**Indoor exercise cycle: product brief**

**Who and why**
- Home riders who want the feel of a hard road ride. The pedals stay coupled to a heavy spinning wheel.
- One household shares it, so it must fit several people.

**Volume and maker**
- 4,000 a year.
- We are a fitness-equipment maker with sheet, tube, machining, coating and assembly shops. Outside suppliers cover castings, extrusions, forgings, mouldings, composites, electronics, upholstery and bicycle parts.

**Riding**
- Rider up to 150 kg, seated or standing with all their weight on one pedal. Nothing may yield.
- At 90 pedal turns a minute the moving parts store at least 300 J.
- Effort is set without steps, up to at least 300 W at 90 turns a minute.
- Emergency stop by one hand at any effort setting: 100 N at most, and still within 3 s from 90 turns a minute.

**Fit, without tools**
- Saddle height: 170 mm of adjustment or more.
- Saddle reach and handlebar height: 80 mm or more each.

**Home**
- Floor space 1.4 x 0.6 m at most, at any setting.
- 50 kg at most; one person can roll it away.
- Stands steady on floors that are 10 mm out.
- Does not tip with its rider on a 10 degree slope.
- Quiet enough for a flat. The owner never oils it.
- Sweat drips on it. It lasts three hours' riding a week for five years, wear parts excepted.

**Must take**
- Pedals with 9/16 in x 20 threads, on 170 mm cranks.
- A saddle whose clamp fits a 22 mm round tube.
- A 73 mm drinking bottle.

**Safety**
- Fingers kept out of the drive.
- To be assessed to ISO 20957-1 and ISO 20957-10.

The designer's answer:

**What 150 kg does**

I start with two load cases. Seated, the rider puts 1,500 N on the saddle, and I let it act 40 mm behind the saddle clamp. Standing, the same 1,500 N acts on one pedal: 1,500 x 0.17 = 255 N m on the cranks, plus bending, because the pedal's middle is 148 mm from the cycle's centre plane.

**Getting 300 J from a wheel that fits a home**

Ninety turns a minute is 9.4 rad/s. A wheel on the crank axis would need 2 x 300 / 9.4² = 6.8 kg m², roughly 150 kg of rim at a radius of 210 mm. Gearing up helps with the square of the ratio. One stage from a 230 mm pulley to a 60 mm one gives about 3.7, and the need falls to about 0.5 kg m².

A grey iron wheel 452 mm across and 34 mm wide, with a 14 mm web and most of its iron in the rim, weighs about 16.0 kg and has about 0.55 kg m². That is about 335 J. A 22 mm web would store about 370 J, but it would add 0.042 x 0.008 x 7,200 = 2.4 kg and take the cycle past 50 kg. I put the wheel at the front, 805 mm ahead of the rear feet, where its weight also works against tipping backward.

A chain could carry the ratio with a 52-tooth ring about 210 mm across, but it needs oil and it rattles. I take a six-rib PK belt. Stretched to 950 N a run, it can never pass more than 1,900 N x 0.115 m = 218 N m. I expect slip at about 200 N m.

The flywheel axle is fixed, 12 mm thick, and clamped in slotted plates on the fork. It slides forward to tension the belt and keeps 8 mm in reserve, with one adjuster bolt a side to square the wheel. The hub runs on two 6001 bearings. The belt runs 7 mm inside the right one's centre, which therefore takes 0.87 x 1,900 = 1,650 N. Its life is (5.1/1.65)³ = 29.5 million turns, or about 1,480 hours at 90 pedal turns a minute.

**Cranks**

The cranks sit on square tapers. At the crank's inner face the standing rider gives 156 N m of bending and 255 N m of torque. The usual 12.7 mm taper is 14.1 mm wide there and would see about 830 MPa, too near the 900 MPa or so at which 42CrMo4 tempered to 34 HRC yields. I make the taper 15 mm at its small end and 16.4 mm at that face, which brings the stress down to about 530 MPa.

Two 6005 bearings stand 44 mm apart. Pedal and belt together put about 6.2 kN on the right one, against a static rating of 6.55 kN. The large pulley bolts to a flange pressed on a separate 22 mm square, so the crank taper carries only the crank.

**One pad for effort and for stopping**

Magnets would be silent and would not wear, but their drag fades as the wheel slows, so they would need a second brake for the stop. A felt pad on the rim does both jobs.

The knob turns an M10 rod in a square nut that cannot rotate. This squeezes a 20 N/mm spring, which pushes the rod and pad down. The pad touches after about two turns. From there spring and felt in series give about 26 N a turn, up to about 240 N at 11 turns. With a cautious friction of 0.2, that is 240 x 0.2 x 0.226 m x 34.9 rad/s = 380 W.

The emergency lever bears on a collar fixed to the rod, not on the spring, so it reaches the pad directly at every setting. The collar touches it 45 mm from the pivot and the hand pushes at about 180 mm. For 250 N on the pad and 20 N of return spring, the hand gives 270 / cos 25.5° x 45/180 = 75 N.

**Frame**

A flat oval main tube, 120 x 40 x 2, rises at 45 degrees from the rear foot to the head tube. It carries the crank bearings, the brake guide and the bottle cage, which a low beam would have to hold on separate posts. A tie tube and a two-legged fork close the triangle. Against tipping backward, the rear stabilizer stands 107 mm behind the point where the main tube's axis meets the base. Even if the tie tube alone took the bending, 1,800 N x 0.107 m = 193 N m over 2,530 mm³ is 76 MPa in S235.

A seat tube run straight down to the main tube would be stiffer, but its welded foot would hold the sweat that runs in. I leave the foot open and carry the tube on a stay of 80 x 40 x 2 tube, which reaches forward to the main tube. The stay works as a cantilever. Taken to the main tube's axis, 1,500 N x 0.417 m = 626 N m, over a section modulus of 6,890 mm³, is 91 MPa in S235.

Seat post and handlebar post are 70 x 30 x 2 flat ovals in plastic sleeves, which cannot twist. Sprung pins drop into holes 25 mm apart, and tightening the knob takes out the play. A snap button near the foot of each post runs into a notch in the sleeve and stops the post 1 mm above its highest setting; an engraved line alone would let the saddle be drawn right out. The saddle stem bends back 90 mm over the post. Its 22 x 4 tube in S355 sees 1,500 x 0.13 m / 874 mm³ = 223 MPa; a 2 mm wall would see about 340 MPa, too near yield.

**Making 4,000 a year**

Tubes are sawn, coped and drilled in jigs, then MIG welded. That asks for stock sections, close gaps and vent holes. Plates and brackets are cut by laser or die, and some are then bent, so each keeps one thickness. The flywheel is sand cast with 3 degrees of draft, and its rim and bore are turned. The large pulley is die cast in aluminium and its grooves are turned. Cranks are forged, with 6 degrees of draft on the arm. Guards, sleeves, brake shoe and knob are injection moulded with even walls. The frame is powder coated; posts, bars and flywheel are chromed against sweat.

I buy the bearings, belt, pedals, saddle, levelling feet, transport wheels, pull knobs, bottle cage and fasteners.

**Putting it together**

The coated frame gets its stabilizers, feet and wheels. Next come the circlips and the right crank bearing. The brake rod goes in from above, and its spring and nut from below while the flywheel's room is still empty. The inner guard follows, then the built-up flywheel. The spindle enters from the right with its pulley, followed by spacer, left bearing and nut. The belt is looped on before the axle goes through. The outer guard closes the drive, the belt is tensioned, and cranks, pedals, posts and saddle finish the job.

**Check against the brief**

- **Strength:** met by sums for spindle, stay and stem. The other tubes and the welded joints are to be tested.
- **Stored energy:** met, about 335 J.
- **Effort:** 380 W by sum as set, but about 280 W at 11 turns with the axle fully forward; to be tested, since it hangs on the felt's friction. Nothing stops the knob there, and four more turns add 104 N, which makes about 440 W by sum. Part of that will be lost, because the pad sits askew with the axle forward.
- **Emergency stop:** about 2 s by sum, to be tested. The hand force is about 75 N as set, but that sum has no friction in it, and the lever also presses the slanted rod sideways with 270 x tan 25.5° = 129 N. With the axle fully forward, a lever 30 mm shorter would need an estimated 112 N; this one needs 112 x 150/180 = 93 N, to be tested with the axle there. That leaves 7 N for friction, so the 100 N limit isn't shown: I must work the friction out before release, and move the pivot nearer the collar if the total is too high. The bottle cage sits low enough on the main tube to keep the bottle clear of the lever's end.
- **Adjustment:** met. Travel is 200 mm along the seat post (190 mm in height), 100 mm of reach, and 95 mm in handlebar height. At low settings the seat post's snap button hangs below the open foot of its tube. Centred, it has 0.3 mm to spare a side there, but the sleeves leave the post 0.25 + 0.25 = 0.5 mm of play a side, so it can catch on the way up. That is to be tested; if it catches, the tube's foot needs a bevel inside.
- **Floor space:** met, 1.25 x 0.50 m with the saddle highest and rearmost.
- **Mass:** met as drawn, 48.2 kg. That leaves 1.8 kg for the rim guard and the stronger belt drive below, whose parts must still be weighed.
- **Moving and levelling:** met. It tips onto two front wheels, and the feet screw out 15 mm.
- **Slope:** not shown. With a 150 kg rider bolt upright on the highest, rearmost saddle, the common centre of gravity is about 1.1 m up and 220 mm ahead of the rear feet, so the cycle tips backward at about 11 degrees. With the rear stabilizer 50 mm further forward, the 170 mm left would give only about 8.8 degrees. Sideways the feet stand 200 mm off centre, and atan(200/1,100) = 10.3 degrees is too thin on an estimated height. The feet must move out to 225 mm, which gives 11.6 degrees within the same width. The centre of gravity must then be measured, and the rear stabilizer set further back, or the feet further out on longer stabilizers, if the cycle still tips too soon.
- **Life:** met for the hub bearings, 1,480 hours against about 800. Frame and cranks are to be tested.
- **Noise, sweat and the ISO standards:** to be tested. Nothing needs oil.
- **Pedals, cranks, saddle and bottle:** met. The pedals have straps alone, which pass about 31 mm above the floor; toe cages would pass at about 6 mm.
- **Fingers:** missed at the flywheel. Two guards enclose the belt, but the flywheel's rim stays open. A fixed guard must cover the rim, above all where it runs in under the felt; to be tested with the standards. How it passes the fork, the brake and the belt guard, and leaves the wheel room to slide forward, is still to be worked out.

One weak spot remains. A rider over about 120 kg who stands on a level pedal against a held wheel makes the belt slip. The belt must get at least 950 x 255/200 = 1,210 N a run, and so a thicker axle and larger hub bearings: the right 6001 would take 0.87 x 2,420 = 2,105 N and last only about 710 hours. The right crank bearing would see about 6.5 kN against its 6.55 kN, which leaves almost no margin, so it needs a higher rating too. Larger hub bearings need a larger hub, lock ring and small pulley, and these sizes are still to be worked out together.

The model that follows has neither the rim guard, nor the stronger belt drive, nor the wider-set feet yet. I won't release it before all three are put right.

design.py (build123d, millimetres) builds the pieces and their assembly, and ends with product, the parts list, where each made piece names the folder of its shop programs. Its other words: bodies: what moves as one, the first standing still; joins: how the copies of a body hold; joints: a tree, each at 0 in the pose drawn; stops: copies that meet at the end of a range; couples: gears, screws, belts and cables; followers: pushed along until they touch; springs: their two ends; order: each copy with the way it comes from, and how far; show: about six seconds of the product at work; seat: steadied by a rider; carries: the load of its use; yearly: how many are made in a year; spec: the ratings, loads, sizes and flows of such a product. Part 1 of 3:

FILE: design.py
"""Indoor exercise cycle: belt drive to a front flywheel, felt brake with an emergency lever."""

from functools import cache
from math import acos, asin, atan2, cos, degrees, hypot, radians, sin, sqrt, tan

from build123d import *


UP = (Align.CENTER, Align.CENTER, Align.MIN)
DOWN = (Align.CENTER, Align.CENTER, Align.MAX)
TO_X, FROM_X, TO_Y, FROM_Y, FLIP = Rot(0, 90, 0), Rot(0, -90, 0), Rot(-90, 0, 0), Rot(90, 0, 0), Rot(180, 0, 0)
HALF_TURN = Rot(0, 0, 180)


def lean(x, z, angle):
    """A place in the middle plane whose z axis leans forward by angle."""
    return Pos(x, 0, z) * Rot(0, angle, 0)


def side(x, z, angle=0):
    """A place in the middle plane whose z axis points to the drive side."""
    return Pos(x, 0, z) * FROM_Y * Rot(0, 0, angle)


def meets(own, other, x):
    """(Length, mitre) of the saw cut that ends a tube in the plane x of another place."""
    plane = Plane(other.inverse() * own)
    return (x - plane.origin.X) / plane.z_dir.X, degrees(atan2(-plane.x_dir.X / plane.z_dir.X, 1))


def cope(own, other, x, d, end, reach=75):
    """The notch (place, diameter, depth) at a tube's end for the round edge at x of another tube."""
    height = (other.inverse() * own * Pos(0, 0, end[0])).position.Z
    return own.inverse() * other * Pos(x, 0, height - reach), d, 2 * reach


# Tubes: depth, width, wall
BIG, MID, POST, LEG, TIE = (120, 40, 2), (80, 40, 2), (70, 30, 2), (60, 30, 1.5), (30, 70, 1.5)
EAR = 8  # notched ends stop this far short of a feather edge
VENT = 4  # vent holes for welding

# Base
REAR_X, FRONT_X, STAB_LENGTH, END_T, FOOT_H, FOOT_Y = -50, 900, 500, 2, 26, 200
STAB_R, STAB_FLAT = BIG[1] / 2, (BIG[0] - BIG[1]) / 2
STAB_Z = FOOT_H + STAB_R
PLATE_T, PLATE_W, PLATE_BACK, PLATE_LIP, PLATE_CORNER, LIP_CORNER = 4, 200, 38, 10, 20, 8
DECK = STAB_Z + STAB_R + PLATE_T
BOLT_Y, BOLT_HOLE, BOLT_SQUARE = 35, 9, 8.5
BOLT_SLEEVE, WHEEL_BUSH = (16, 2), (12, 1.8)  # diameter and wall
FOOT_BOSS = (70, 30, 8)  # a flat bar that leads a foot's load to the tube's round sides
WHEEL_D, WHEEL_W, WHEEL_Y, WHEEL_REACH, WHEEL_TILT = 70, 24, 200, 45, 8
BRACKET_T, BRACKET_H, BRACKET_GAP, WHEEL_HOLE = 3, 25, 25, 8.5
REAR, FRONT = Pos(REAR_X, 0, STAB_Z), Pos(FRONT_X, 0, STAB_Z)
BRACKETS = [FRONT * Pos(STAB_FLAT, y, 0) * Rot(0, -WHEEL_TILT, 0) * Pos(STAB_R, 0, 0) for y in (-WHEEL_Y, WHEEL_Y)]
WHEELS = [p * Pos(WHEEL_REACH, 0, 0) * FROM_Y for p in BRACKETS]

# Frame
LEAN, MID_R, MID_FLAT = 18, MID[1] / 2, (MID[0] - MID[1]) / 2
FORK = lean(FRONT_X, DECK, -LEAN)
HEAD_BACK, HEAD_FOOT, HEAD_TOP = 5, 560, 789
HEAD = FORK * Pos(-HEAD_BACK, 0, HEAD_TOP)
MAIN, SEAT, STAY = lean(57, DECK, 45), lean(69, 614, -LEAN), lean(117, 492, 120)
TIE_PLACE = lean(0, DECK - TIE[0] / 2, 90)
SEAT_FOOT = 393
LEG_Y, LEG_STRAIGHT, LEG_BEND, LEG_ANGLE, LEG_TRIM = 65, 566, 90, 66, 12
LEG_COPE_X, LEG_VENT_Z = MID_FLAT - HEAD_BACK, 200  # the legs wrap the head tube's front edge under the shield, and vent behind the flywheel
SHIELD_T, SHIELD_AXIS, SHIELD_RIM, SHIELD_FOOT, SHIELD_TOP, SHIELD_NOTCH = 1.5, -18, 26, 540, 654, 649

# Drive; z runs toward the drive side
CRANK_AT = (MAIN * Pos(0, 0, 286)).position
AXLE_X, AXLE_Z = 755, 322
CENTRES = hypot(AXLE_X - CRANK_AT.X, AXLE_Z - CRANK_AT.Z)
DRIVE_ANGLE = degrees(atan2(AXLE_Z - CRANK_AT.Z, AXLE_X - CRANK_AT.X))
DRIVE, AXLE = side(CRANK_AT.X, CRANK_AT.Z, DRIVE_ANGLE), side(AXLE_X, AXLE_Z)
CRANK_ANGLE, PEDAL_ANGLES = 186, (129, 32)
CRANKS = side(CRANK_AT.X, CRANK_AT.Z, CRANK_ANGLE)
CRANK_BEARING, HUB_BEARING = (25, 32, 47, 12), (12, 17.1, 28, 8)  # 6005 C3 and 6001: bore, inner ring, outside, width
SHELL_SEAT, HUB_SEAT = CRANK_BEARING[2] - 0.01, HUB_BEARING[2] - 0.02  # M7 and N7
JOURNAL, LEFT_JOURNAL, WAIST = CRANK_BEARING[0] + 0.01, CRANK_BEARING[0] - 0.01, CRANK_BEARING[0] - 0.4  # k5, g5 and the relief between them
SHELL_D, SHELL_LEFT, SHELL_RIGHT, BEARING_FLOAT = 54.7, -31, 25, 0.2
BEARING_GAP = (SHELL_LEFT + CRANK_BEARING[3], SHELL_RIGHT - CRANK_BEARING[3])
CLIP_T, CLIP_GROOVE, CLIP_SLOT, CLIP_B, CLIP_LUG, CLIP_GAP = 1.75, 49.5, 1.85, 4.4, 6.4, 7.3  # DIN 472 47 x 1.75
CLIP_SEATS = (BEARING_GAP[0] + BEARING_FLOAT + CLIP_T - CLIP_SLOT, BEARING_GAP[1] - CLIP_T)
CRANK_SPACER, SPINDLE_NUT, SPINDLE_PITCH = (30, 2), (38, CRANK_BEARING[0], 7), 1.5
COLLAR_D, COLLAR_TOP, FLANGE_SQUARE, SPINDLE_NECK, SPINDLE_END, SPINDLE_TAP = 30, 27, 22, 37, 62, 16
SQUARE, TAPER, SQUARE_PRESS, DRAW_UP, RUN_OUT = 15, 2, 0.04, 2, 6  # the 2 degree square taper of ISO 6695, but 15 across for a 150 kg rider
SPINDLE_TIP = [(CRANK_BEARING[0] / 2, SPINDLE_NECK), (11, SPINDLE_NECK + 5), (10, SPINDLE_END - 1), (9, SPINDLE_END)]  # (r, z) over the square's corners
CRANK_L, CRANK_IN, CRANK_OUT, CRANK_HUB, RECESS_Z = 170, 44, 74, 36, SPINDLE_END + DRAW_UP
PULLER_D, PULLER_PITCH, PULLER_DEPTH, CAP_THREAD = 22, 1, 8.5, 6  # M22 x 1 of ISO 6695 for a crank puller and the cap
EYE_D, EYE_IN, EYE_OUT, PEDAL_THREAD, PEDAL_PITCH = 29, 71, 87, 9 / 16 * 25.4, 25.4 / 20  # pedal thread 9/16 in x 20
ARM_T, ARM_DRAFT = 13, 6
ARM = [(0, 29, 66), (25, 29, 66), (80, 26, 79), (CRANK_L, 22, 79)]  # radius, width, middle plane
FLANGE_D, FLANGE_Z, SPIGOT_D, PULLEY_PCD, PULLEY_BOLTS, FLANGE_TAP = 76, 31, 40, 66, 6, 7.6
FLANGE_TOP = CRANK_IN - DRAW_UP
PULLEY_D, PULLEY_W, PULLEY_RIM, PULLEY_PAD, PULLEY_WEB, PULLEY_RIBS, LIP, RIM_FLARE = 230, 22.5, 5.5, 78, 3, 6, 7, 1
SMALL_D, SMALL_NECK, PULLEY_TOP, BELT_BACK, BELT_BITE = 60, 48, 47.5, 2, 0.2
BELT_Z = PULLEY_TOP - PULLEY_W / 2
RIBS, RIB_PITCH, RIB_DEPTH, RIB_ROOT, RIB_ANGLE = 6, 3.56, 3.4, 0.7, 40  # belt section PK, ISO 9982
FLY_R, FLY_W, FLY_EDGE, RIM_R, WEB_W, BOSS_R, BOSS_W, CAST_DRAFT = 226, 34, 8, 192, 14, 55, 24, 3
SPOKES, SPOKE_W, WINDOW_R, WINDOW_CORNER = 5, 28, 170, 15
HUB_D, HUB_BORE, HUB_RELIEF, HUB_FLANGE, HUB_LEFT, HUB_RIGHT = 35, 17.5, (24, 1), 44, -16, PULLEY_TOP  # the bore pilots the spacer
LOCK_RING, RING_RECESS = (46, HUB_D, 5), 47  # sunk in the small pulley, so that the wheel passes between fork and guard
HUB_PLAY, HUB_THREAD = 0.04, 7
HUB_LEFT_DEPTH = HUB_BEARING[3] + BEARING_FLOAT  # the left bearing stops on the spacer, clear of its shoulder
KEY_W, KEY_L, KEY_Z, KEY_SEAT = 6, 32, 13, 3.5  # DIN 6885
KEYWAY_TOP = HUB_D / 2 + 2.8
COVER_R, COVER_HOLE, COVER_T, COVER_PCD = 189, 54, 2, 84
AXLE_D, AXLE_SEAT, AXLE_END, AXLE_THREAD, SPACER_D, SPACER_WALL = 12, 11.96, 97, 21, 16, 1.8
DROP_T, DROP_H, DROP_BACK, SLOT_W, SLOT_END, LUG = 6, 48, 22, 12.5, 8, (8, 12, 22)
DROP_OUT = LEG_Y + LEG[1] / 2
DROP_IN, DROP_MID = DROP_OUT - DROP_T, DROP_OUT - DROP_T / 2
AXLE_WASHER, ADJUSTER_L = 2.5, 40
SPACER_END = DROP_IN - AXLE_WASHER

# Guards, in the drive's coordinates
GUARD_R, GUARD_NOSE, GUARD_T, GUARD_EDGE, DRAFT = 139, 59, 2.5, 5, 1.5
GUARD_BASE, GUARD_LOW, GUARD_FACE, GUARD_HIGH = BIG[1] / 2, 56, 59, 68
GUARD_TAPER = degrees(asin((GUARD_R - GUARD_NOSE) / CENTRES))
GUARD_END, GUARD_CORNER, BORDER = CENTRES + 27, 14, 14
STEP_X, STEP_END, STEP_SLANT = 284, 318, 5
DISH_R, DISH_HOLE, DISH_Z = 65, 39, 44
PANEL_INSET, PANEL_FROM, PANEL_TO, PANEL_DEPTH, GROOVE_W, GROOVE_DEPTH = 38, 123, 394, 1, 4, 3
WINDOW_BACK, WINDOW_H, LID_BACK, LID_H, LID_T, LID_CORNER, LID_SLOT = 34, 68, 39, 92, 2, 9, 20  # the window clears the belt at full take-up
LID_SCREWS = [(CENTRES + 3, y) for y in (-38, 38)]
INNER_INSET, INNER_RIM, NOSE_TOP, NOSE_FROM, SHELL_HOLE, HUB_HOLE = 2.8, 32, 43, CENTRES - 10, 82, 70
INNER_SCREWS = [(55, 45), (-55, -45)]
EAR_X, EAR_D, EAR_SINK, EAR_POST, EAR_TAP = CENTRES + 62, 14, (10.5, 3), 10, 10
EAR_TOP = GUARD_BASE + EAR_SINK[1] + GUARD_T
RIM_SCREW_Z = 27
RIM_SCREWS = [Rot(0, 0, turn) * Pos(GUARD_R - 0.1, run, RIM_SCREW_Z) * FROM_X
              for turn, run in (*((way * (90 - GUARD_TAPER), -way * run) for way in (1, -1) for run in (19, 318)), (180, 0))]

# Brake; z runs from the axle up the tension rod
BRAKE = lean(AXLE_X, AXLE_Z, -25.5)
PAD_GAP, FELT_T, PAD_W, PAD_ANGLE, SHOE_T, BEAM_T, BEAM_W = 2, 8, 30, 26, 8, 0.8, 25
SHOE_R = FLY_R + PAD_GAP + FELT_T
SHOE_TOP, SHOE_HALF, SHOE_WALL, SHOE_BOLTS = SHOE_R + SHOE_T, 54, 2.5, (-42, -26)
BEAM_TOP = SHOE_TOP + BEAM_T
BEAM_PAD, BEAM_PAD_Z, BEAM_SCREWS, BEAM_TIP, BEAM_BEND = (6, 20, 50), 634, (-12, 12), 14, 5
ROD_D, ROD_PITCH, ROD_L, ROD_TURNS, CAP_NUT_H = 10, 1.5, 190, 11, 20
GUIDE, GUIDE_WALL, GUIDE_FOOT, GUIDE_TOP, GUIDE_PLAY, GUIDE_WINDOW = 20, 1.5, 266, 403, 0.4, (250, 420)
ROD_SPACER, NUT_SIDE, NUT_H = (16, 10.4, 30), 16, 8
SPRING, SPRING_L = (16, 2.5, 8, 45), 44.3  # outside, wire, coils and free length: 20 N/mm
RETURN_SPRING = (14, 1.2, 12, 60)  # lifts rod and lever with 20 N
NUT_Z = BEAM_TOP + CAP_NUT_H + ROD_SPACER[2]
SPRING_Z = NUT_Z + NUT_H
BUSH_D, BUSH_POCKET, BUSH_HOLE, BUSH_FLOOR, BUSH_HEAD = 16.7, 14.5, 11.5, 3, 2
BUSH_Z = SPRING_Z + SPRING_L + ROD_SPACER[2]
PUSHER_D, PUSHER_T, PUSHER_R, PUSHER_NECK = 32, 3, 2, 14
KNOB_Z, KNOB_R, KNOB_FOOT, KNOB_CONE, KNOB_H, KNOB_T, KNOB_LID = 439.5, 21, 11.5, 13, 22, 2.5, 1.5
KNOB_FLOOR, ROD_HEAD = 4, (16, 6.4)
PIVOT_X, PIVOT_Z, PIVOT_L = 632, 703, 50
LEVER = Pos(PIVOT_X, 0, PIVOT_Z)
LEVER_T, LEVER_GAP, LEVER_UNDER, LEVER_CHEEK, LEVER_BACK, LEVER_FRONT = 3, 43, 5, 8, -127, -27
TONGUE_L, TONGUE_W, TONGUE_DROP, LEVER_SWING, PUSH = 64, 36.5, 5, 4.9, 4.5
ROD_SLOT, ROD_SLOT_X, NOTCH_R, NOTCH_X = (39, 25), -66, 12, -22  # the notch clears the main tube
PUSHER_TOP = PUSHER_R + (PIVOT_Z + LEVER_UNDER - PUSHER_R - (BRAKE * Pos(PUSHER_D / 2 - PUSHER_R, 0, 0)).position.Z) / Plane(BRAKE).z_dir.Z
RETURN_Z = BUSH_Z + BUSH_FLOOR
RETURN_L = PUSHER_TOP - PUSHER_T - RETURN_Z
CAGE, CAGE_SCREWS = MAIN * Pos(-BIG[0] / 2, 0, 470), (30, 94)  # bottle cage holes at 64

# Seat and handlebar
HOLE_PITCH, PIN_HOLE, KNOB_DROP, BOSS_D, BOSS_H, BOSS_THREAD, BARREL_HOLE, PIN_PULL = 25, 10.5, 40, 28, 16, (16, 1.5), 17, 9
SEAT_TRAVEL, SLIDE_TRAVEL, BAR_TRAVEL = 200, 100, 100
SLEEVE_L, SLEEVE_FLANGE, PLAY = 110, 3, 0.25
SEAT_LIMIT = SLEEVE_FLANGE - SEAT_TRAVEL  # the line of least insertion, level with the sleeve's top at the highest setting
BARB_TOP, BARB_H, BARB_W, BARB_FRONT, BARB_REAR = 10.2, 1, 2.5, 22, 12  # the sleeves' barbs and their holes in the tubes
SEAT_POST_FOOT, BAR_POST_FOOT, BAR_POST_TOP, NECK_ANGLE = -330, -210, 49, 30  # let go, the handlebar lands on its neck, short of the brake
BUTTON_D, BUTTON_HOLE, BUTTON_STAND, BUTTON_LEAF, BUTTON_NOTCH = 8, 8.3, 2.7, (48, 10, 0.6), 10  # the end stop of both posts
BUTTON_Z, BAR_RISE = BAR_POST_FOOT + 20, BAR_TRAVEL + 1  # the button stays in the head tube at every height
SEAT_RISE = SEAT_TRAVEL + 1
SEAT_BUTTON_Z = BUTTON_Z + BAR_RISE - SEAT_RISE  # the same notch in the sleeves stops both posts
SEAT_DROP = (-BIG[0] / 2 - (MAIN.inverse() * SEAT * Pos(POST[0] / 2 - 0.3, 0, SEAT_POST_FOOT - 2)).position.X) / sin(radians(45 + LEAN))  # let go, its plug lands on the main tube
BAR_DROP = BAR_POST_TOP - POST[0] / 2 * tan(radians(NECK_ANGLE / 2)) + PLAY / tan(radians(NECK_ANGLE)) - SLEEVE_FLANGE
BOX, BOX_BACK, BOX_FRONT, PIPS, PIP_D = (60, 30, 1.5), -38, 99, (-28, 90), 8
SLIDER, SLIDER_BACK, TICK_FIRST, TICK, CORNER = (50, 22, 2), -147, -141, (14, 2.5, 1), 3
SLIDER_ROOM, SLEEVE_GAP = (SLIDER[0] + PLAY, SLIDER[1] + 2 * PLAY), 1
SLIDE = lean(0, 681, 90)
SLIDE_KNOB, SLIDE_STOP, STOP_SLOT = -10, 60, 7
STEM_D, STEM_WALL, STEM_X, STEM_BEND, STEM_RISE, STEM_SLANT, STEM_BACK, STEM_TOP = 22, 4, 121, 38, 79, 15, 90, 166
STEM = Pos(STEM_X, 0, SLIDE.position.Z - SLIDER[0] / 2)
SADDLE = STEM * Pos(-STEM_BACK, 0, STEM_TOP)
KNOBS = [p * Pos(MID[0] / 2, 0, -KNOB_DROP) * TO_X for p in (SEAT, HEAD)] + [SLIDE * Pos(BOX[0] / 2, 0, SLIDE_KNOB) * TO_X]
NECK_L, NECK_CAP_T = 65, 2  # a mitre weld for the tight bend
NECK = HEAD * Pos(0, 0, BAR_POST_TOP) * Rot(0, NECK_ANGLE, 0)
BAR = Pos((NECK * Pos(0, 0, NECK_L)).position)
BAR_D, BAR_WALL, GRIP_D, GRIP_FROM, BAR_Y, BAR_BEND, BAR_DRAIN = 28, 2, 32, 18, 224, 50, 6
SIDE_BAR = [(0, 0, 0), (0, 55, 0), (23, BAR_Y, -19), (208, BAR_Y, -19), (288, BAR_Y, 39)]  # corners of one half; two halves close on the front bow
FRONT_BOW, FRONT_BOW_R = [(190, BAR_Y, -19), (196, 92, 14), (286, 74, 76)], 65
INNER_BOW, INNER_BOW_LEG, INNER_BOW_RISE = 63, 70, 21
BAR_TICKS = [30 - k for k in range(0, BAR_TRAVEL + 1, HOLE_PITCH)]
TICK_X, SLIDER_TICKS = (SLIDER[0] - TICK[0]) / 2 - CORNER, [TICK_FIRST + k for k in range(0, SLIDE_TRAVEL + 1, HOLE_PITCH)]

# Tube ends (length, mitre) and holes (place, diameter, depth)
LEVEL = lambda z: lean(0, z, -90)
MAIN_ENDS = meets(MAIN, LEVEL(DECK), 0), meets(MAIN, HEAD, -MID_FLAT - EAR)
STAY_ENDS = meets(STAY, SEAT, MID_FLAT + EAR), meets(STAY, MAIN, -STAB_FLAT - EAR)
SEAT_ENDS, HEAD_ENDS = (meets(SEAT, LEVEL(SEAT_FOOT), 0), (0, 0)), ((HEAD_FOOT - HEAD_TOP, 0), (0, 0))
TIE_ENDS = (REAR_X + STAB_FLAT + EAR, 0), (FRONT_X - STAB_FLAT - EAR, 0)
STAB_ENDS = (END_T - STAB_LENGTH / 2, 0), (STAB_LENGTH / 2 - END_T, 0)
SEAT_POST_ENDS = (SEAT_POST_FOOT, 0), meets(SEAT, SLIDE, BOX[0] / 2)
BAR_POST_ENDS, NECK_ENDS = ((BAR_POST_FOOT, 0), (BAR_POST_TOP, -NECK_ANGLE / 2)), ((0, NECK_ANGLE / 2), (NECK_L, 0))
GUIDE_ENDS = (GUIDE_FOOT, 0), (GUIDE_TOP, 0)
BOX_ENDS, SLIDER_ENDS = ((BOX_BACK, 0), (BOX_FRONT, 0)), ((SLIDER_BACK, 0), (STEM_X - 5, 0))
across = lambda place, d, half: (place * Pos(0, 0, half) * FLIP, d, 2 * half)
GUIDE_IN_MAIN = MAIN.inverse() * BRAKE
MAIN_HOLES = [cope(MAIN, HEAD, -MID_FLAT, MID[1], MAIN_ENDS[1], 95), across(MAIN.inverse() * DRIVE, SHELL_D + 0.3, 20), across(MAIN.inverse() * LEVER * FROM_Y, 6.2, 20),
              *((MAIN.inverse() * DRIVE * Pos(x, y, GUARD_BASE) * FLIP, 3.3, 5) for x, y in INNER_SCREWS),
              *((MAIN.inverse() * CAGE * Pos(0, 0, z) * TO_X, 3.3, 5) for z in CAGE_SCREWS)]
STAY_HOLES = [cope(STAY, SEAT, MID_FLAT, MID[1], STAY_ENDS[0]), cope(STAY, MAIN, -STAB_FLAT, BIG[1], STAY_ENDS[1], 55),
              (Pos(MID[0] / 2, 0, 150) * FROM_X, VENT, 5)]
TIE_HOLES = [*(across(TIE_PLACE.inverse() * side(x, z), 2 * (STAB_R + PLATE_T), 36) for x in (REAR_X + STAB_FLAT, FRONT_X - STAB_FLAT)
               for z in (STAB_Z, DECK - TIE[0])),
             (Pos(TIE[0] / 2, 0, FRONT_X / 2) * FROM_X, VENT, 5)]
BARREL_HOLES = [(Pos(MID[0] / 2, 0, -KNOB_DROP) * FROM_X, BARB_FRONT, 10), (Pos(-MID[0] / 2, 0, (BARB_FRONT - BARB_REAR) / 2 - KNOB_DROP) * TO_X, BARB_REAR, 5)]
STAB_HOLES = [*((Pos(0, STAB_R, z) * FROM_Y, BOLT_SLEEVE[0] + 0.5, 5) for z in (-BOLT_Y, BOLT_Y)),
              *((Pos(0, -STAB_R, z) * TO_Y, BOLT_HOLE, 5) for z in (-FOOT_Y, FOOT_Y))]

pin_holes = lambda x, first, travel: [(Pos(x, 0, first - k) * FROM_X, PIN_HOLE, 6) for k in range(0, travel + 1, HOLE_PITCH)]
SEAT_POST_HOLES = [*pin_holes(POST[0] / 2, -KNOB_DROP, SEAT_TRAVEL), across(Pos(0, 0, SEAT_BUTTON_Z) * FROM_Y, BUTTON_HOLE, POST[1] / 2)]
BAR_POST_HOLES = [*pin_holes(POST[0] / 2, -KNOB_DROP, BAR_TRAVEL), across(Pos(0, 0, BUTTON_Z) * FROM_Y, BUTTON_HOLE, POST[1] / 2)]
SLIDER_HOLES = [*pin_holes(SLIDER[0] / 2, SLIDE_KNOB, SLIDE_TRAVEL), (Pos(SLIDER[0] / 2, 0, STEM_X) * FROM_X, STEM_D, SLIDER[0] + 2)]
BOX_HOLES = [*(across(Pos(0, 0, z) * FROM_Y, PIP_D, BOX[1] / 2) for z in PIPS), (Pos(BOX[0] / 2, 0, SLIDE_KNOB) * FROM_X, BARREL_HOLE, 8),
             (Pos(0, BOX[1] / 2, SLIDE_STOP) * FROM_Y, 6.6, 5)]
NECK_HOLES = [across(Pos(0, 0, NECK_L) * FROM_Y, BAR_D, POST[1] / 2 + 1)]
BOSS_FOOT, BOSS_NOTCH = -5, across(Pos(0, 0, -MID_R) * TO_X, MID[1], BOSS_D / 2 + 1)
SLEEVE_NOTCHES = [across(Pos(0, 0, -KNOB_DROP) * TO_X, BARREL_HOLE, MID[0] / 2)]
SLIDER_NOTCHES = [across(Pos(0, 0, SLIDE_KNOB) * TO_X, BARREL_HOLE, BOX[0] / 2)]
BOLT_CIRCLE = list(PolarLocations(PULLEY_PCD / 2, PULLEY_BOLTS))
PULLEY_HOLES = [(p * Pos(0, 0, COLLAR_TOP), 6.6, FLANGE_Z - COLLAR_TOP + 3) for p in BOLT_CIRCLE]


# Shared features

def rod(d, z0, z1, mode=Mode.ADD):
    with Locations((0, 0, z0)):
        Cylinder(d / 2, z1 - z0, align=UP, mode=mode)


def bore(d, z0, z1):
    rod(d, z0, z1, Mode.SUBTRACT)

def drill(holes, mode=Mode.SUBTRACT):
    for place, d, depth in holes:
        with Locations(place):
            Cylinder(d / 2, depth, align=UP, mode=mode)


def blind_thread(place, d, pitch, depth):
    return [(place, d, depth), (place, d - pitch, depth + 2 * pitch)]


def turned(points):
    """A body of revolution about z from its (r, z) corners."""
    with BuildPart() as body:
        with BuildSketch(Plane.XZ):
            Polygon(*points, align=None)
        revolve(axis=Axis.Z)
    return body.part


def oval(depth, width, inset=0, mode=Mode.ADD):
    SlotOverall(max(depth, width) - 2 * inset, min(depth, width) - 2 * inset, rotation=90 * (width > depth), mode=mode)


def oblong(depth, width, inset=0, mode=Mode.ADD):
    RectangleRounded(depth - 2 * inset, width - 2 * inset, max(CORNER - inset, 0.3), mode=mode)


def tube(size, ends, holes=(), outline=oval):
    """A length of tube along z, mitred about y, notched and drilled."""
    (start, _), (end, _) = ends
    with BuildPart() as length:
        with BuildSketch(Plane.XY.offset(start - size[0])):
            outline(*size[:2])
            outline(*size, mode=Mode.SUBTRACT)
        extrude(amount=end - start + 2 * size[0])
        for (z, mitre), keep in zip(ends, (Keep.TOP, Keep.BOTTOM)):
            split(bisect_by=Plane(Pos(0, 0, z) * Rot(0, -mitre, 0)), keep=keep)
        drill(holes)
    return length.part


def swept(path, d, wall=0):
    """Round tube, or with no wall bar, bent along a path."""
    with BuildPart() as bent:
        with BuildSketch(Plane(path @ 0, z_dir=path % 0)):
            Circle(d / 2)
            if wall:
                Circle(d / 2 - wall, mode=Mode.SUBTRACT)
        sweep(path=path)
    return bent.part


def bent_line(corners, radii):
    """Straights and arcs through the corners of a bent tube."""
    corners, edges = [Vector(c) for c in corners], []
    at = corners[0]
    for before, corner, after, r in zip(corners, corners[1:], corners[2:], radii):
        into, out = (corner - before).normalized(), (after - corner).normalized()
        run = r * tan(radians(into.get_angle(out)) / 2)
        if (corner - into * run - at).length > 0.01:
            edges.append(Edge.make_line(at, corner - into * run))
        at = corner + out * run
        edges.append(Edge.make_tangent_arc(corner - into * run, into, at))
    return Wire([*edges, Edge.make_line(at, corners[-1])])


def both_halves(corners):
    return [(x, -y, z) for x, y, z in corners[::-1] if y] + [c for c in corners if c[1]]


def ring(d, hole, z0, z1):
    with BuildPart() as part:
        rod(d, z0, z1)
        bore(hole, z0, z1)
    return part.part


# Frame

def make_main_tube():
    with BuildPart() as main:
        add(tube(BIG, MAIN_ENDS, MAIN_HOLES))
        with Locations(GUIDE_IN_MAIN * Pos(0, 0, GUIDE_WINDOW[0])):
            Box(GUIDE + GUIDE_PLAY, GUIDE + GUIDE_PLAY, GUIDE_WINDOW[1] - GUIDE_WINDOW[0], align=UP, mode=Mode.SUBTRACT)
    return main.part


def make_tie_tube():
    return tube(TIE, TIE_ENDS, TIE_HOLES)


def make_seat_stay():
    return tube(MID, STAY_ENDS, STAY_HOLES)


def make_seat_tube():
    return tube(MID, SEAT_ENDS, BARREL_HOLES)


def make_head_tube():
    return tube(MID, HEAD_ENDS, BARREL_HOLES)


def leg_path(inward):
    """inward: 1 for the right leg, -1 for the left."""
    with BuildLine(Plane.YZ) as path:
        straight = Line((0, -LEG_TRIM), (0, LEG_STRAIGHT))
        JernArc(straight @ 1, straight % 1, LEG_BEND, -inward * LEG_ANGLE)
    return path.wire()


def leg_holes(inward):
    """The cope that lets the seam run all round the leg's top, and the vent."""
    return [(Pos(LEG_COPE_X, inward * LEG_Y, LEG_STRAIGHT + LEG_BEND / 2), MID[1], LEG[0]),
            (Pos(0, inward * LEG[1] / 2, LEG_VENT_Z) * Rot(inward * 90, 0, 0), VENT, 5)]


def make_fork_leg(inward):
    with BuildPart() as leg:
        with BuildSketch(Plane.XY.offset(-LEG_TRIM)):
            oval(*LEG[:2])
            oval(*LEG, mode=Mode.SUBTRACT)
        sweep(path=leg_path(inward))
        split(bisect_by=Plane(Rot(0, LEAN, 0)), keep=Keep.TOP)
        with Locations((LEG_COPE_X, inward * LEG_Y, LEG_STRAIGHT)):
            Box(*MID[:2], 2 * LEG_BEND, align=(Align.MAX, Align.CENTER, Align.MIN), mode=Mode.SUBTRACT)
        drill(leg_holes(inward))
    return leg.part


def shield_rim():
    """(y, z) along the line where the shield lands on a leg."""
    reach = sqrt((LEG[1] / 2) ** 2 - (SHIELD_RIM - (LEG[0] - LEG[1]) / 2) ** 2) + LEG_BEND + 0.2
    heights = (SHIELD_FOOT - 20, SHIELD_FOOT, LEG_STRAIGHT, 590, 612, 630, 644, SHIELD_TOP)
    return [(sqrt(reach**2 - max(z - LEG_STRAIGHT, 0) ** 2) + LEG_Y - LEG_BEND, z) for z in heights]


def shield_dome(offset):
    """The solid under the shield's inner face, grown by offset."""
    with BuildPart() as dome:
        with BuildSketch(Plane.XZ):
            with BuildLine():
                inner = Edge.make_spline([Vector(hypot(y, SHIELD_RIM - SHIELD_AXIS), z) for y, z in shield_rim()] + [Vector(28, 668)])
                crown = Spline(*(inner @ (k / 16) + (inner % (k / 16)).cross(Vector(0, 0, 1)) * offset for k in range(17)))
                Polyline(crown @ 1, (0, (crown @ 1).Y), (0, (crown @ 0).Y), crown @ 0)
            make_face()
        revolve(axis=Axis.Z)
    return Pos(SHIELD_AXIS, 0, 0) * HALF_TURN * dome.part


def make_crown_shield():
    rim = shield_rim()[1:]
    with BuildPart() as shield:
        with BuildSketch(Plane.YZ.offset(SHIELD_RIM - 5)):
            with BuildLine():
                left, right = Spline(*rim), Spline(*((-y, z) for y, z in rim))
                Line(left @ 0, right @ 0)
                ThreePointArc(left @ 1, (0, SHIELD_NOTCH), right @ 1)
            make_face()
        extrude(amount=70)
        add(shield_dome(SHIELD_T), mode=Mode.INTERSECT)
        add(shield_dome(0), mode=Mode.SUBTRACT)
    return shield.part


def make_foot_plate():
    with BuildPart() as plate:
        with BuildSketch(Plane.XZ):
            with Locations((STAB_FLAT, 0)):
                Circle(STAB_R + PLATE_T)
                Circle(STAB_R, mode=Mode.SUBTRACT)
                Rectangle(50, 50, align=Align.MIN, mode=Mode.INTERSECT)
            with Locations((-PLATE_BACK, STAB_R)):
                Rectangle(PLATE_BACK + STAB_FLAT, PLATE_T, align=Align.MIN)
            with Locations((STAB_FLAT + STAB_R, -PLATE_LIP)):
                Rectangle(PLATE_T, PLATE_LIP, align=Align.MIN)
        extrude(amount=PLATE_W / 2, both=True)
        fillet(plate.edges().filter_by(Axis.Z).group_by(Axis.X)[0], PLATE_CORNER)
        fillet(plate.edges().filter_by(Axis.X).group_by(Axis.Z)[0], LIP_CORNER)
        with Locations((0, -BOLT_Y, 0), (0, BOLT_Y, 0)):
            bore(BOLT_HOLE, STAB_R, STAB_R + PLATE_T)
    return plate.part


def make_axle_plate():
    touch = (LEG[0] - LEG[1]) / 2 + sqrt((LEG[1] / 2) ** 2 - (DROP_IN - LEG_Y) ** 2)
    front = lambda y: FRONT_X - AXLE_X - (AXLE_Z + y - DECK) * tan(radians(LEAN)) - touch / cos(radians(LEAN))
    with BuildPart() as plate:
        with BuildSketch() as flat:
            Polygon((-DROP_BACK, -DROP_H / 2), (front(-DROP_H / 2), -DROP_H / 2), (front(DROP_H / 2), DROP_H / 2), (-DROP_BACK, DROP_H / 2), align=None)
            fillet(flat.vertices().group_by(Axis.X)[0], 4)
            with Locations((SLOT_END - 20, 0)):
                SlotCenterToCenter(40, SLOT_W, mode=Mode.SUBTRACT)
        extrude(amount=DROP_T / 2, both=True)
    return plate.part


def make_adjuster_lug():
    with BuildPart() as lug:
        Box(*LUG)
        drill([across(TO_X, 6, LUG[0] / 2)])
    return lug.part


def make_bearing_shell():
    with BuildPart() as shell:
        add(ring(SHELL_D, SHELL_SEAT, SHELL_LEFT, SHELL_RIGHT))
        chamfer(shell.edges().filter_by(GeomType.CIRCLE), 0.5)
        for z in CLIP_SEATS:
            bore(CLIP_GROOVE, z, z + CLIP_SLOT)
    return shell.part


def make_brake_guide():
    return tube((GUIDE, GUIDE, GUIDE_WALL), GUIDE_ENDS, outline=oblong)


def make_guide_bush():
    """Shuts the guide's top: the brake spring thrusts against its foot, and the return spring stands in it."""
    with BuildPart() as bush:
        rod(BUSH_D, BUSH_Z, GUIDE_TOP)
        rod(GUIDE, GUIDE_TOP, GUIDE_TOP + BUSH_HEAD)
        bore(BUSH_HOLE, BUSH_Z, RETURN_Z)
        bore(BUSH_POCKET, RETURN_Z, GUIDE_TOP + BUSH_HEAD)
    return bush.part


def make_beam_pad():
    with BuildPart() as pad:
        Box(*BEAM_PAD)
        drill([across(Pos(0, 0, z) * TO_X, 5, BEAM_PAD[0] / 2) for z in BEAM_SCREWS])
    return pad.part


def make_guard_post():
    with BuildPart() as post:
        rod(EAR_POST, EAR_TOP, LEG_Y - LEG[1] / 2)
        drill(blind_thread(Pos(0, 0, EAR_TOP), 5, 0.8, EAR_TAP))
    return post.part


def make_slider_boss():
    return ring(BOSS_D, BOSS_THREAD[0], 0, BOSS_H)


def make_post_boss():
    with BuildPart() as boss:
        add(ring(BOSS_D, BOSS_THREAD[0], BOSS_FOOT, BOSS_H))
        drill([BOSS_NOTCH])
    return boss.part


# Base

def make_stabilizer():
    with BuildPart() as stabilizer:
        add(tube(BIG, STAB_ENDS, STAB_HOLES))
        with Locations(*(Pos(0, -STAB_R, z) for z in (-BOLT_Y, BOLT_Y))):
            Box(BOLT_SQUARE, 3 * BIG[2], BOLT_SQUARE, mode=Mode.SUBTRACT)  # takes the neck of a DIN 603 M8
    return stabilizer.part


def make_bolt_sleeve():
    """Carries a carriage bolt's clamp across the hollow stabilizer; its weld is dressed flush."""
    d, wall = BOLT_SLEEVE
    return ring(d, d - 2 * wall, BIG[2] - STAB_R, STAB_R)


def make_foot_boss():
    with BuildPart() as boss:
        Box(*FOOT_BOSS, align=UP)
        bore(8, 0, FOOT_BOSS[2])
    return boss.part


def make_wheel_bush():
    d, wall = WHEEL_BUSH
    return ring(d, d - 2 * wall, -BRACKET_GAP / 2, BRACKET_GAP / 2)


def make_end_plate():
    with BuildPart() as plate:
        with BuildSketch():
            oval(*BIG[:2])
        extrude(amount=END_T)
    return plate.part


def make_wheel_bracket():
    with BuildPart() as bracket:
        with BuildSketch() as bend:
            Rectangle(2 * WHEEL_REACH, BRACKET_GAP + 2 * BRACKET_T, align=(Align.MIN, Align.CENTER))
            fillet(bend.vertices().group_by(Axis.X)[0], 2 * BRACKET_T)
            with Locations((BRACKET_T, 0)):
                RectangleRounded(3 * WHEEL_REACH, BRACKET_GAP, BRACKET_T, align=(Align.MIN, Align.CENTER), mode=Mode.SUBTRACT)
        extrude(amount=BRACKET_H / 2, both=True)
        with BuildSketch(Plane.XZ):
            SlotCenterToCenter(2 * WHEEL_REACH, BRACKET_H)
            with Locations((WHEEL_REACH, 0)):
                Circle(WHEEL_HOLE / 2, mode=Mode.SUBTRACT)
        extrude(amount=BRACKET_GAP, both=True, mode=Mode.INTERSECT)
    return bracket.part


# Seat and handlebar

def drafted(part, z0, z1, angle=0.6):
    """A length of a half shell whose ends are drafted along y."""
    reach, drop = 30, 30 * tan(radians(angle))
    with BuildPart() as length:
        with BuildSketch(Plane.YZ):
            Polygon((0, z0), (reach, z0 + drop), (reach, z1 - drop), (0, z1), align=None)
        extrude(amount=50, both=True)
        add(part, mode=Mode.INTERSECT)
    return length.part


def make_post_sleeve():
    """One half of a sleeve. Its two barbs snap into holes of the tube, and the knob's barrel passes through its notch."""
    with BuildPart() as sleeve:
        for inset, foot, top in ((MID[2] + PLAY, -SLEEVE_L, SLEEVE_FLANGE), (0, 0, SLEEVE_FLANGE)):
            with BuildSketch(Plane.XY.offset(foot)):
                oval(*MID[:2], inset)
                oval(*POST[:2], -PLAY, Mode.SUBTRACT)
            add(drafted(extrude(amount=top - foot, mode=Mode.PRIVATE), foot, top))
        with BuildSketch(Plane.XZ):
            wall, top = MID[0] / 2 - MID[2], BARB_TOP - KNOB_DROP
            Polygon((wall - BARB_H, top - 2.8), (wall + BARB_H, top), (wall - BARB_H, top), align=None)
            mirror(about=Plane.YZ)
        extrude(amount=-BARB_W, taper=1)
        with BuildSketch(Plane.XZ):  # the post's stop button runs into this notch
            with Locations((0, -SLEEVE_L)):
                SlotOverall(2 * (SLEEVE_L + BUTTON_Z + BUTTON_D / 2 + BAR_RISE), BUTTON_NOTCH, rotation=90)
        extrude(amount=-MID_R, mode=Mode.SUBTRACT)
        drill(SLEEVE_NOTCHES)
        split(bisect_by=Plane.ZX.offset(PLAY), keep=Keep.TOP)  # in halves
    return sleeve.part


def make_seat_post():
    with BuildPart() as post:
        add(tube(POST, SEAT_POST_ENDS, SEAT_POST_HOLES))
        with BuildSketch(Plane.XZ.offset(POST[1] / 2)):
            with Locations((0, SEAT_LIMIT)):
                SlotOverall(*TICK[:2])
        extrude(amount=-TICK[2], mode=Mode.SUBTRACT)
    return post.part


def make_post_head():
    return tube(BOX, BOX_ENDS, BOX_HOLES, oblong)


def channel(depth, width, z0, z1):
    """Half a rectangular bar, drafted along y."""
    flare = width / 2 * tan(radians(0.6))
    with BuildPart() as bar:
        with BuildSketch(Plane.XY.offset(z0)) as section:
            Polygon((-depth / 2 - flare, 0), (depth / 2 + flare, 0), (depth / 2, width / 2), (-depth / 2, width / 2), align=None)
            fillet(section.vertices().group_by(Axis.Y)[-1], 2)
        extrude(amount=z1 - z0)
    return bar.part


def make_slider_sleeve():
    """One half of the slider's sleeve, kept in by two pips."""
    with BuildPart() as sleeve:
        for size, start in (((BOX[0] - 2 * BOX[2] - 3 * PLAY, BOX[1] - 2 * BOX[2] - PLAY), BOX_BACK), (BOX[:2], BOX_FRONT)):
            add(drafted(channel(*size, start, BOX_FRONT + SLEEVE_FLANGE), start, BOX_FRONT + SLEEVE_FLANGE))
        add(channel(*SLIDER_ROOM, BOX_BACK, STEM_X), mode=Mode.SUBTRACT)
        with Locations(*(Pos(0, 0, z) * TO_Y for z in PIPS)):
            rod(PIP_D - 0.3, BOX[1] / 2 - 2, BOX[1] / 2 - 0.2)
        drill([*SLIDER_NOTCHES, across(Pos(0, 0, SLIDE_STOP) * TO_Y, STOP_SLOT, BOX[1])])
        split(bisect_by=Plane.ZX.offset(SLEEVE_GAP), keep=Keep.TOP)
    return sleeve.part


def make_slider():
    with BuildPart() as slider:
        add(tube(SLIDER, SLIDER_ENDS, SLIDER_HOLES, oblong))
        with BuildSketch(Plane.ZX.offset(SLIDER[1] / 2)):  # the stop screw's slot
            with Locations((SLIDE_STOP - SLIDE_TRAVEL / 2, 0)):
                SlotOverall(SLIDE_TRAVEL + 6, STOP_SLOT)
        extrude(amount=-2 * SLIDER[2], mode=Mode.SUBTRACT)
        with BuildSketch(Plane.XZ.offset(SLIDER[1] / 2)):
            with Locations(*((TICK_X, z) for z in SLIDER_TICKS)):
                SlotOverall(*TICK[:2])
        extrude(amount=-TICK[2], mode=Mode.SUBTRACT)
    return slider.part


def stem_path():
    return bent_line([(0, 0, 0), (0, 0, STEM_RISE), (-STEM_BACK, 0, STEM_RISE + STEM_BACK * tan(radians(STEM_SLANT))), (-STEM_BACK, 0, STEM_TOP)],
                     [STEM_BEND] * 2)


def make_saddle_stem():
    return swept(stem_path(), STEM_D, STEM_WALL)


def make_bar_post():
    with BuildPart() as post:
        add(tube(POST, BAR_POST_ENDS, BAR_POST_HOLES))
        with BuildSketch(Plane.XZ.offset(POST[1] / 2)):
            with Locations(*((0, z) for z in BAR_TICKS)):
                SlotOverall(*TICK[:2])
        extrude(amount=-TICK[2], mode=Mode.SUBTRACT)
    return post.part


def make_bar_neck():
    return tube(POST, NECK_ENDS, NECK_HOLES)


def make_neck_cap():
    with BuildPart() as cap:
        with BuildSketch():
            oval(*POST[:2])
            with Locations((BAR_D / 2, 0)):
                Rectangle(POST[0], POST[0], align=(Align.MIN, Align.CENTER), mode=Mode.INTERSECT)
        extrude(amount=NECK_CAP_T)
    return cap.part


def side_bar_path(outward):
    """outward: -1 for the right half of the handlebar, 1 for the left."""
    return bent_line([(x, outward * y, z) for x, y, z in SIDE_BAR], [BAR_BEND] * 3)

def side_bar_holes(outward):
    """Neck and bows vent and drain through the bar."""
    seats = [((0, 7, 0), -Plane(NECK).z_dir), ((0, INNER_BOW, 0), Plane(Rot(0, -INNER_BOW_RISE, 0)).x_dir), (FRONT_BOW[0], Vector(0, -outward, 0))]
    return [(Plane(Vector(x, outward * y, z) + out * (BAR_D / 2 + 2), z_dir=-out).location, BAR_DRAIN, 8) for (x, y, z), out in seats]


def make_side_bar(outward):
    with BuildPart() as bar:
        add(swept(side_bar_path(outward), BAR_D, BAR_WALL))
        drill(side_bar_holes(outward))
    return bar.part


def front_bow_path():
    foot, knee, tip = (Vector(c) for c in FRONT_BOW)
    way = (tip - knee).normalized()
    r = tip.Y / sqrt(1 - way.Y**2)
    corner = tip + way * r * tan(acos(-way.Y) / 2)
    half = [tuple(c) for c in (corner, knee, foot + (knee - foot).normalized() * EAR)]
    return bent_line(both_halves(half), [FRONT_BOW_R, r, r, FRONT_BOW_R])

FRONT_BOW_HOLES = [across(Pos(FRONT_BOW[0][0], y, FRONT_BOW[0][2] + 0.6) * Rot(0, 87, 0), BAR_D + 1, 22) for y in (-BAR_Y, BAR_Y)]


def make_front_bow():
    with BuildPart() as bow:
        add(swept(front_bow_path(), BAR_D, BAR_WALL))
        drill(FRONT_BOW_HOLES)
    return bow.part


def inner_bow_path():
    way = Plane(Rot(0, -INNER_BOW_RISE, 0))
    half = [tuple(way.from_local_coords((x, INNER_BOW, 0))) for x in (INNER_BOW_LEG + INNER_BOW, EAR)]
    return bent_line(both_halves(half), [INNER_BOW] * 2)


INNER_BOW_HOLES = [across(Plane(Vector(x0, way * y0, z0) + Vector(x1 - x0, way * (y1 - y0), z1 - z0) * ((INNER_BOW - y0) / (y1 - y0)),
                                z_dir=(x1 - x0, way * (y1 - y0), z1 - z0)).location, BAR_D + 1, 22)
                   for (x0, y0, z0), (x1, y1, z1) in [SIDE_BAR[1:3]] for way in (-1, 1)]


def make_inner_bow():
    with BuildPart() as bow:
        add(swept(inner_bow_path(), BAR_D, BAR_WALL))
        drill(INNER_BOW_HOLES)
    return bow.part


HORNS = [Plane(side_bar_path(k) @ 1, z_dir=side_bar_path(k) % 1).location for k in (-1, 1)]


def make_grip():
    """The skin that the dip leaves on the bars and over their plugs."""
    paths = (side_bar_path(-1), side_bar_path(1), front_bow_path(), inner_bow_path())
    with BuildPart() as grip:
        for d, tip, mode in ((GRIP_D, 4, Mode.ADD), (BAR_D, 2, Mode.SUBTRACT)):
            for path in paths:
                add(swept(path, d), mode=mode)
            drill([(p, d, tip) for p in HORNS], mode)
        Box(2 * GRIP_D, 2 * GRIP_FROM, 2 * GRIP_D, mode=Mode.SUBTRACT)
    return grip.part


# Drive

def taper_half(z):
    """Half the width of a crank's square socket at z."""
    return SQUARE / 2 + (RECESS_Z - z) * tan(radians(TAPER))


FLAT_END = CRANK_IN - DRAW_UP + 0.5
FLAT_CUT = [(taper_half(z) + SQUARE_PRESS / 2 + RUN_OUT / cos(radians(TAPER)), z) for z in (SPINDLE_END + 2 * RUN_OUT, FLAT_END)]  # centres of a flat's round ends


def make_crank_spindle():
    left, right = BEARING_GAP
    with BuildPart() as spindle:
        add(turned([(0, -SPINDLE_END), *((r, -z) for r, z in SPINDLE_TIP[::-1]), (CRANK_BEARING[0] / 2, SHELL_LEFT), (LEFT_JOURNAL / 2, SHELL_LEFT),
                    (LEFT_JOURNAL / 2, left), (WAIST / 2, left + 2), (WAIST / 2, right - 2), (JOURNAL / 2, right), (JOURNAL / 2, SHELL_RIGHT),
                    (COLLAR_D / 2, SHELL_RIGHT), (COLLAR_D / 2, SPINDLE_NECK - 1), (COLLAR_D / 2 - 1, SPINDLE_NECK), *SPINDLE_TIP, (0, SPINDLE_END)]))
        with BuildSketch(Plane.XY.offset(COLLAR_TOP)):
            Circle(COLLAR_D)
            Rectangle(FLANGE_SQUARE + SQUARE_PRESS, FLANGE_SQUARE + SQUARE_PRESS, mode=Mode.SUBTRACT)
        extrude(amount=SPINDLE_END, mode=Mode.SUBTRACT)
        for end in (Pos(), FLIP):
            for turn in PolarLocations(0, 4):
                with BuildSketch(Plane(end * turn * FROM_Y)):
                    SlotArc(Edge.make_line(*FLAT_CUT), 2 * RUN_OUT)
                extrude(amount=COLLAR_D, both=True, mode=Mode.SUBTRACT)
            drill(blind_thread(end * Pos(0, 0, SPINDLE_END) * FLIP, 8, 1, SPINDLE_TAP))
    return spindle.part


def make_crank_spacer():
    d, wall = CRANK_SPACER
    return ring(d, d - 2 * wall, *BEARING_GAP)


def crank_forging(stock=0):
    """The crank as forged, with stock on the faces that are machined."""
    slope = tan(radians(ARM_DRAFT))
    with BuildPart() as forging:
        for r, width, middle in ARM:
            with BuildSketch(Plane.YZ.offset(r)) as section:
                top = width / 2 - ARM_T / 2 * slope
                Polygon(*((y, middle + z) for y, z in ((width / 2, 0), (top, ARM_T / 2), (-top, ARM_T / 2), (-width / 2, 0), (-top, -ARM_T / 2),
                    (top, -ARM_T / 2))), align=None)
                fillet(section.vertices().group_by(Axis.Y)[0] + section.vertices().group_by(Axis.Y)[-1], 2.5)
        loft(ruled=True)
        for (x, _, middle), d, low, high in ((ARM[0], CRANK_HUB, CRANK_IN - stock, CRANK_OUT + stock), (ARM[-1], EYE_D, EYE_IN, EYE_OUT + stock)):
            with Locations((x, 0, 0)):
                add(turned([(0, low), (d / 2 - (middle - low) * slope, low), (d / 2, middle), (d / 2 - (high - middle) * slope, high), (0, high)]))
    return forging.part


def make_crank():
    with BuildPart() as crank:
        add(crank_forging())
        bore(PULLER_D - PULLER_PITCH, RECESS_Z, CRANK_OUT)
        bore(PULLER_D, CRANK_OUT - PULLER_DEPTH, CRANK_OUT)
        with BuildSketch(Plane.XY.offset(CRANK_IN)):
            Rectangle(2 * taper_half(CRANK_IN), 2 * taper_half(CRANK_IN))
        extrude(amount=RECESS_Z - CRANK_IN, taper=TAPER, mode=Mode.SUBTRACT)
        with Locations((CRANK_L, 0, 0)):
            bore(PEDAL_THREAD, EYE_IN, EYE_OUT)
    return crank.part


def make_crank_flange():
    with BuildPart() as flange:
        rod(FLANGE_D, FLANGE_Z, FLANGE_TOP)
        rod(SPIGOT_D - 0.1, COLLAR_TOP, FLANGE_Z)
        chamfer(flange.edges().group_by(Axis.Z)[0] + flange.edges().group_by(Axis.Z)[-1], 0.5)
        Box(FLANGE_SQUARE, FLANGE_SQUARE, 2 * CRANK_OUT, mode=Mode.SUBTRACT)
        drill(h for p in BOLT_CIRCLE for h in blind_thread(p * Pos(0, 0, FLANGE_Z), 6, 1, FLANGE_TAP))
    return flange.part


def rib_line(r):
    """(r, z) over the grooves of a pulley of radius r, in rising z."""
    flank = RIB_DEPTH * tan(radians(RIB_ANGLE / 2))
    middles = [BELT_Z + (k - (RIBS - 1) / 2) * RIB_PITCH for k in range(RIBS)]
    return [(r - depth, z + way * (RIB_ROOT / 2 + flank * (not depth))) for z in middles for way, depth in ((-1, 0), (-1, RIB_DEPTH), (1, RIB_DEPTH), (1, 0))]


def pulley_casting(stock=0):
    """The large pulley as die cast, with stock on its rim and in its bore. The lathe holds it by the lip."""
    r, low, top, slope = PULLEY_D / 2, PULLEY_TOP - PULLEY_W, PULLEY_TOP + LIP, tan(radians(2))
    web, inside, eye = FLANGE_Z - PULLEY_WEB, r - PULLEY_RIM, SPIGOT_D / 2 - stock
    with BuildPart() as casting:
        add(turned([(eye, COLLAR_TOP), (PULLEY_PAD / 2, COLLAR_TOP), (PULLEY_PAD / 2 + 3, web), (inside, web), (inside + (web - low) * slope, low),
                    (r + stock, low), (r + 1.6 * stock, PULLEY_TOP), (r + 1.5, PULLEY_TOP), (r + 1.5 - LIP * slope, top), (inside + RIM_FLARE, top),
                    (inside, FLANGE_Z), (eye + stock / 4, FLANGE_Z)]))
        fillet(casting.edges().filter_by(GeomType.CIRCLE).filter_by(lambda e: abs(e.radius - inside) < 0.01), 1)
        with BuildSketch(Plane.XY.offset(FLANGE_Z)):
            with PolarLocations((PULLEY_PAD / 2 + 4 + inside + 3) / 2, PULLEY_RIBS, 30):
                SlotOverall(inside + 3 - PULLEY_PAD / 2 - 4, 3)
        extrude(amount=6, taper=4)
    return casting.part


def make_large_pulley():
    with BuildPart() as pulley:
        add(pulley_casting())
        grooves = rib_line(PULLEY_D / 2)
        add(turned([(PULLEY_D, grooves[0][1]), *grooves, (PULLEY_D, grooves[-1][1])]), mode=Mode.SUBTRACT)
        drill(PULLEY_HOLES)
    return pulley.part


def keyway():
    Box(KEYWAY_TOP, KEY_W, 4 * HUB_RIGHT, align=(Align.MIN, Align.CENTER, Align.CENTER), mode=Mode.SUBTRACT)


def make_small_pulley():
    r, low = SMALL_D / 2, PULLEY_TOP - PULLEY_W
    with BuildPart() as pulley:
        add(turned([(HUB_D / 2, BOSS_W / 2 + 0.5), (HUB_D / 2 + 0.5, BOSS_W / 2), (SMALL_NECK / 2, BOSS_W / 2), (SMALL_NECK / 2, low), (r, low), *rib_line(r),
                    (r, PULLEY_TOP), (HUB_D / 2, PULLEY_TOP)]))
        bore(RING_RECESS, PULLEY_TOP - LOCK_RING[2], PULLEY_TOP)
        keyway()
    return pulley.part


def flywheel_casting(stock=0):
    """The flywheel before its edges and bore are turned, with stock on what is machined."""
    slope, rim, boss = tan(radians(CAST_DRAFT)), FLY_W / 2 + stock, BOSS_W / 2 + stock
    half = [(0, boss), (BOSS_R - 3 - stock, boss), (BOSS_R - 2, WEB_W / 2), (RIM_R - 1, WEB_W / 2), (RIM_R + 0.3 + stock * slope, rim), (FLY_R + stock, rim)]
    with BuildPart() as casting:
        add(turned([*half, (FLY_R + stock + bool(stock) * rim * slope, 0), *((r, -z) for r, z in half[::-1])]))
        fillet(casting.edges().filter_by(GeomType.CIRCLE).filter_by(lambda e: abs(e.radius - (RIM_R - 1)) < 0.01), 2)
        with BuildSketch() as windows:
            Circle(WINDOW_R)
            Circle(BOSS_R, mode=Mode.SUBTRACT)
            with PolarLocations(0, SPOKES):
                Rectangle(FLY_R, SPOKE_W, align=(Align.MIN, Align.CENTER), mode=Mode.SUBTRACT)
            fillet(windows.vertices(), WINDOW_CORNER)
        extrude(amount=WEB_W / 2 + 0.2, both=True, taper=-CAST_DRAFT, mode=Mode.SUBTRACT)
    return casting.part


def make_flywheel():
    with BuildPart() as wheel:
        add(flywheel_casting())
        chamfer([e for e in wheel.edges().filter_by(GeomType.CIRCLE) if abs(e.radius - FLY_R) < 0.01 and abs(e.arc_center.Z) > 1], FLY_EDGE)
        bore(HUB_D, -BOSS_W, BOSS_W)
        chamfer(wheel.edges().filter_by(GeomType.CIRCLE).filter_by(lambda e: abs(e.radius - HUB_D / 2) < 0.01), 0.5)
        keyway()
        with PolarLocations(COVER_PCD / 2, 6, 30):
            bore(4, -BOSS_W, BOSS_W)
    return wheel.part


def make_flywheel_cover():
    with BuildPart() as cover:
        add(ring(2 * COVER_R, COVER_HOLE, 0, COVER_T))
        with PolarLocations(COVER_PCD / 2, 3, 30):
            bore(4.5, 0, COVER_T)
    return cover.part
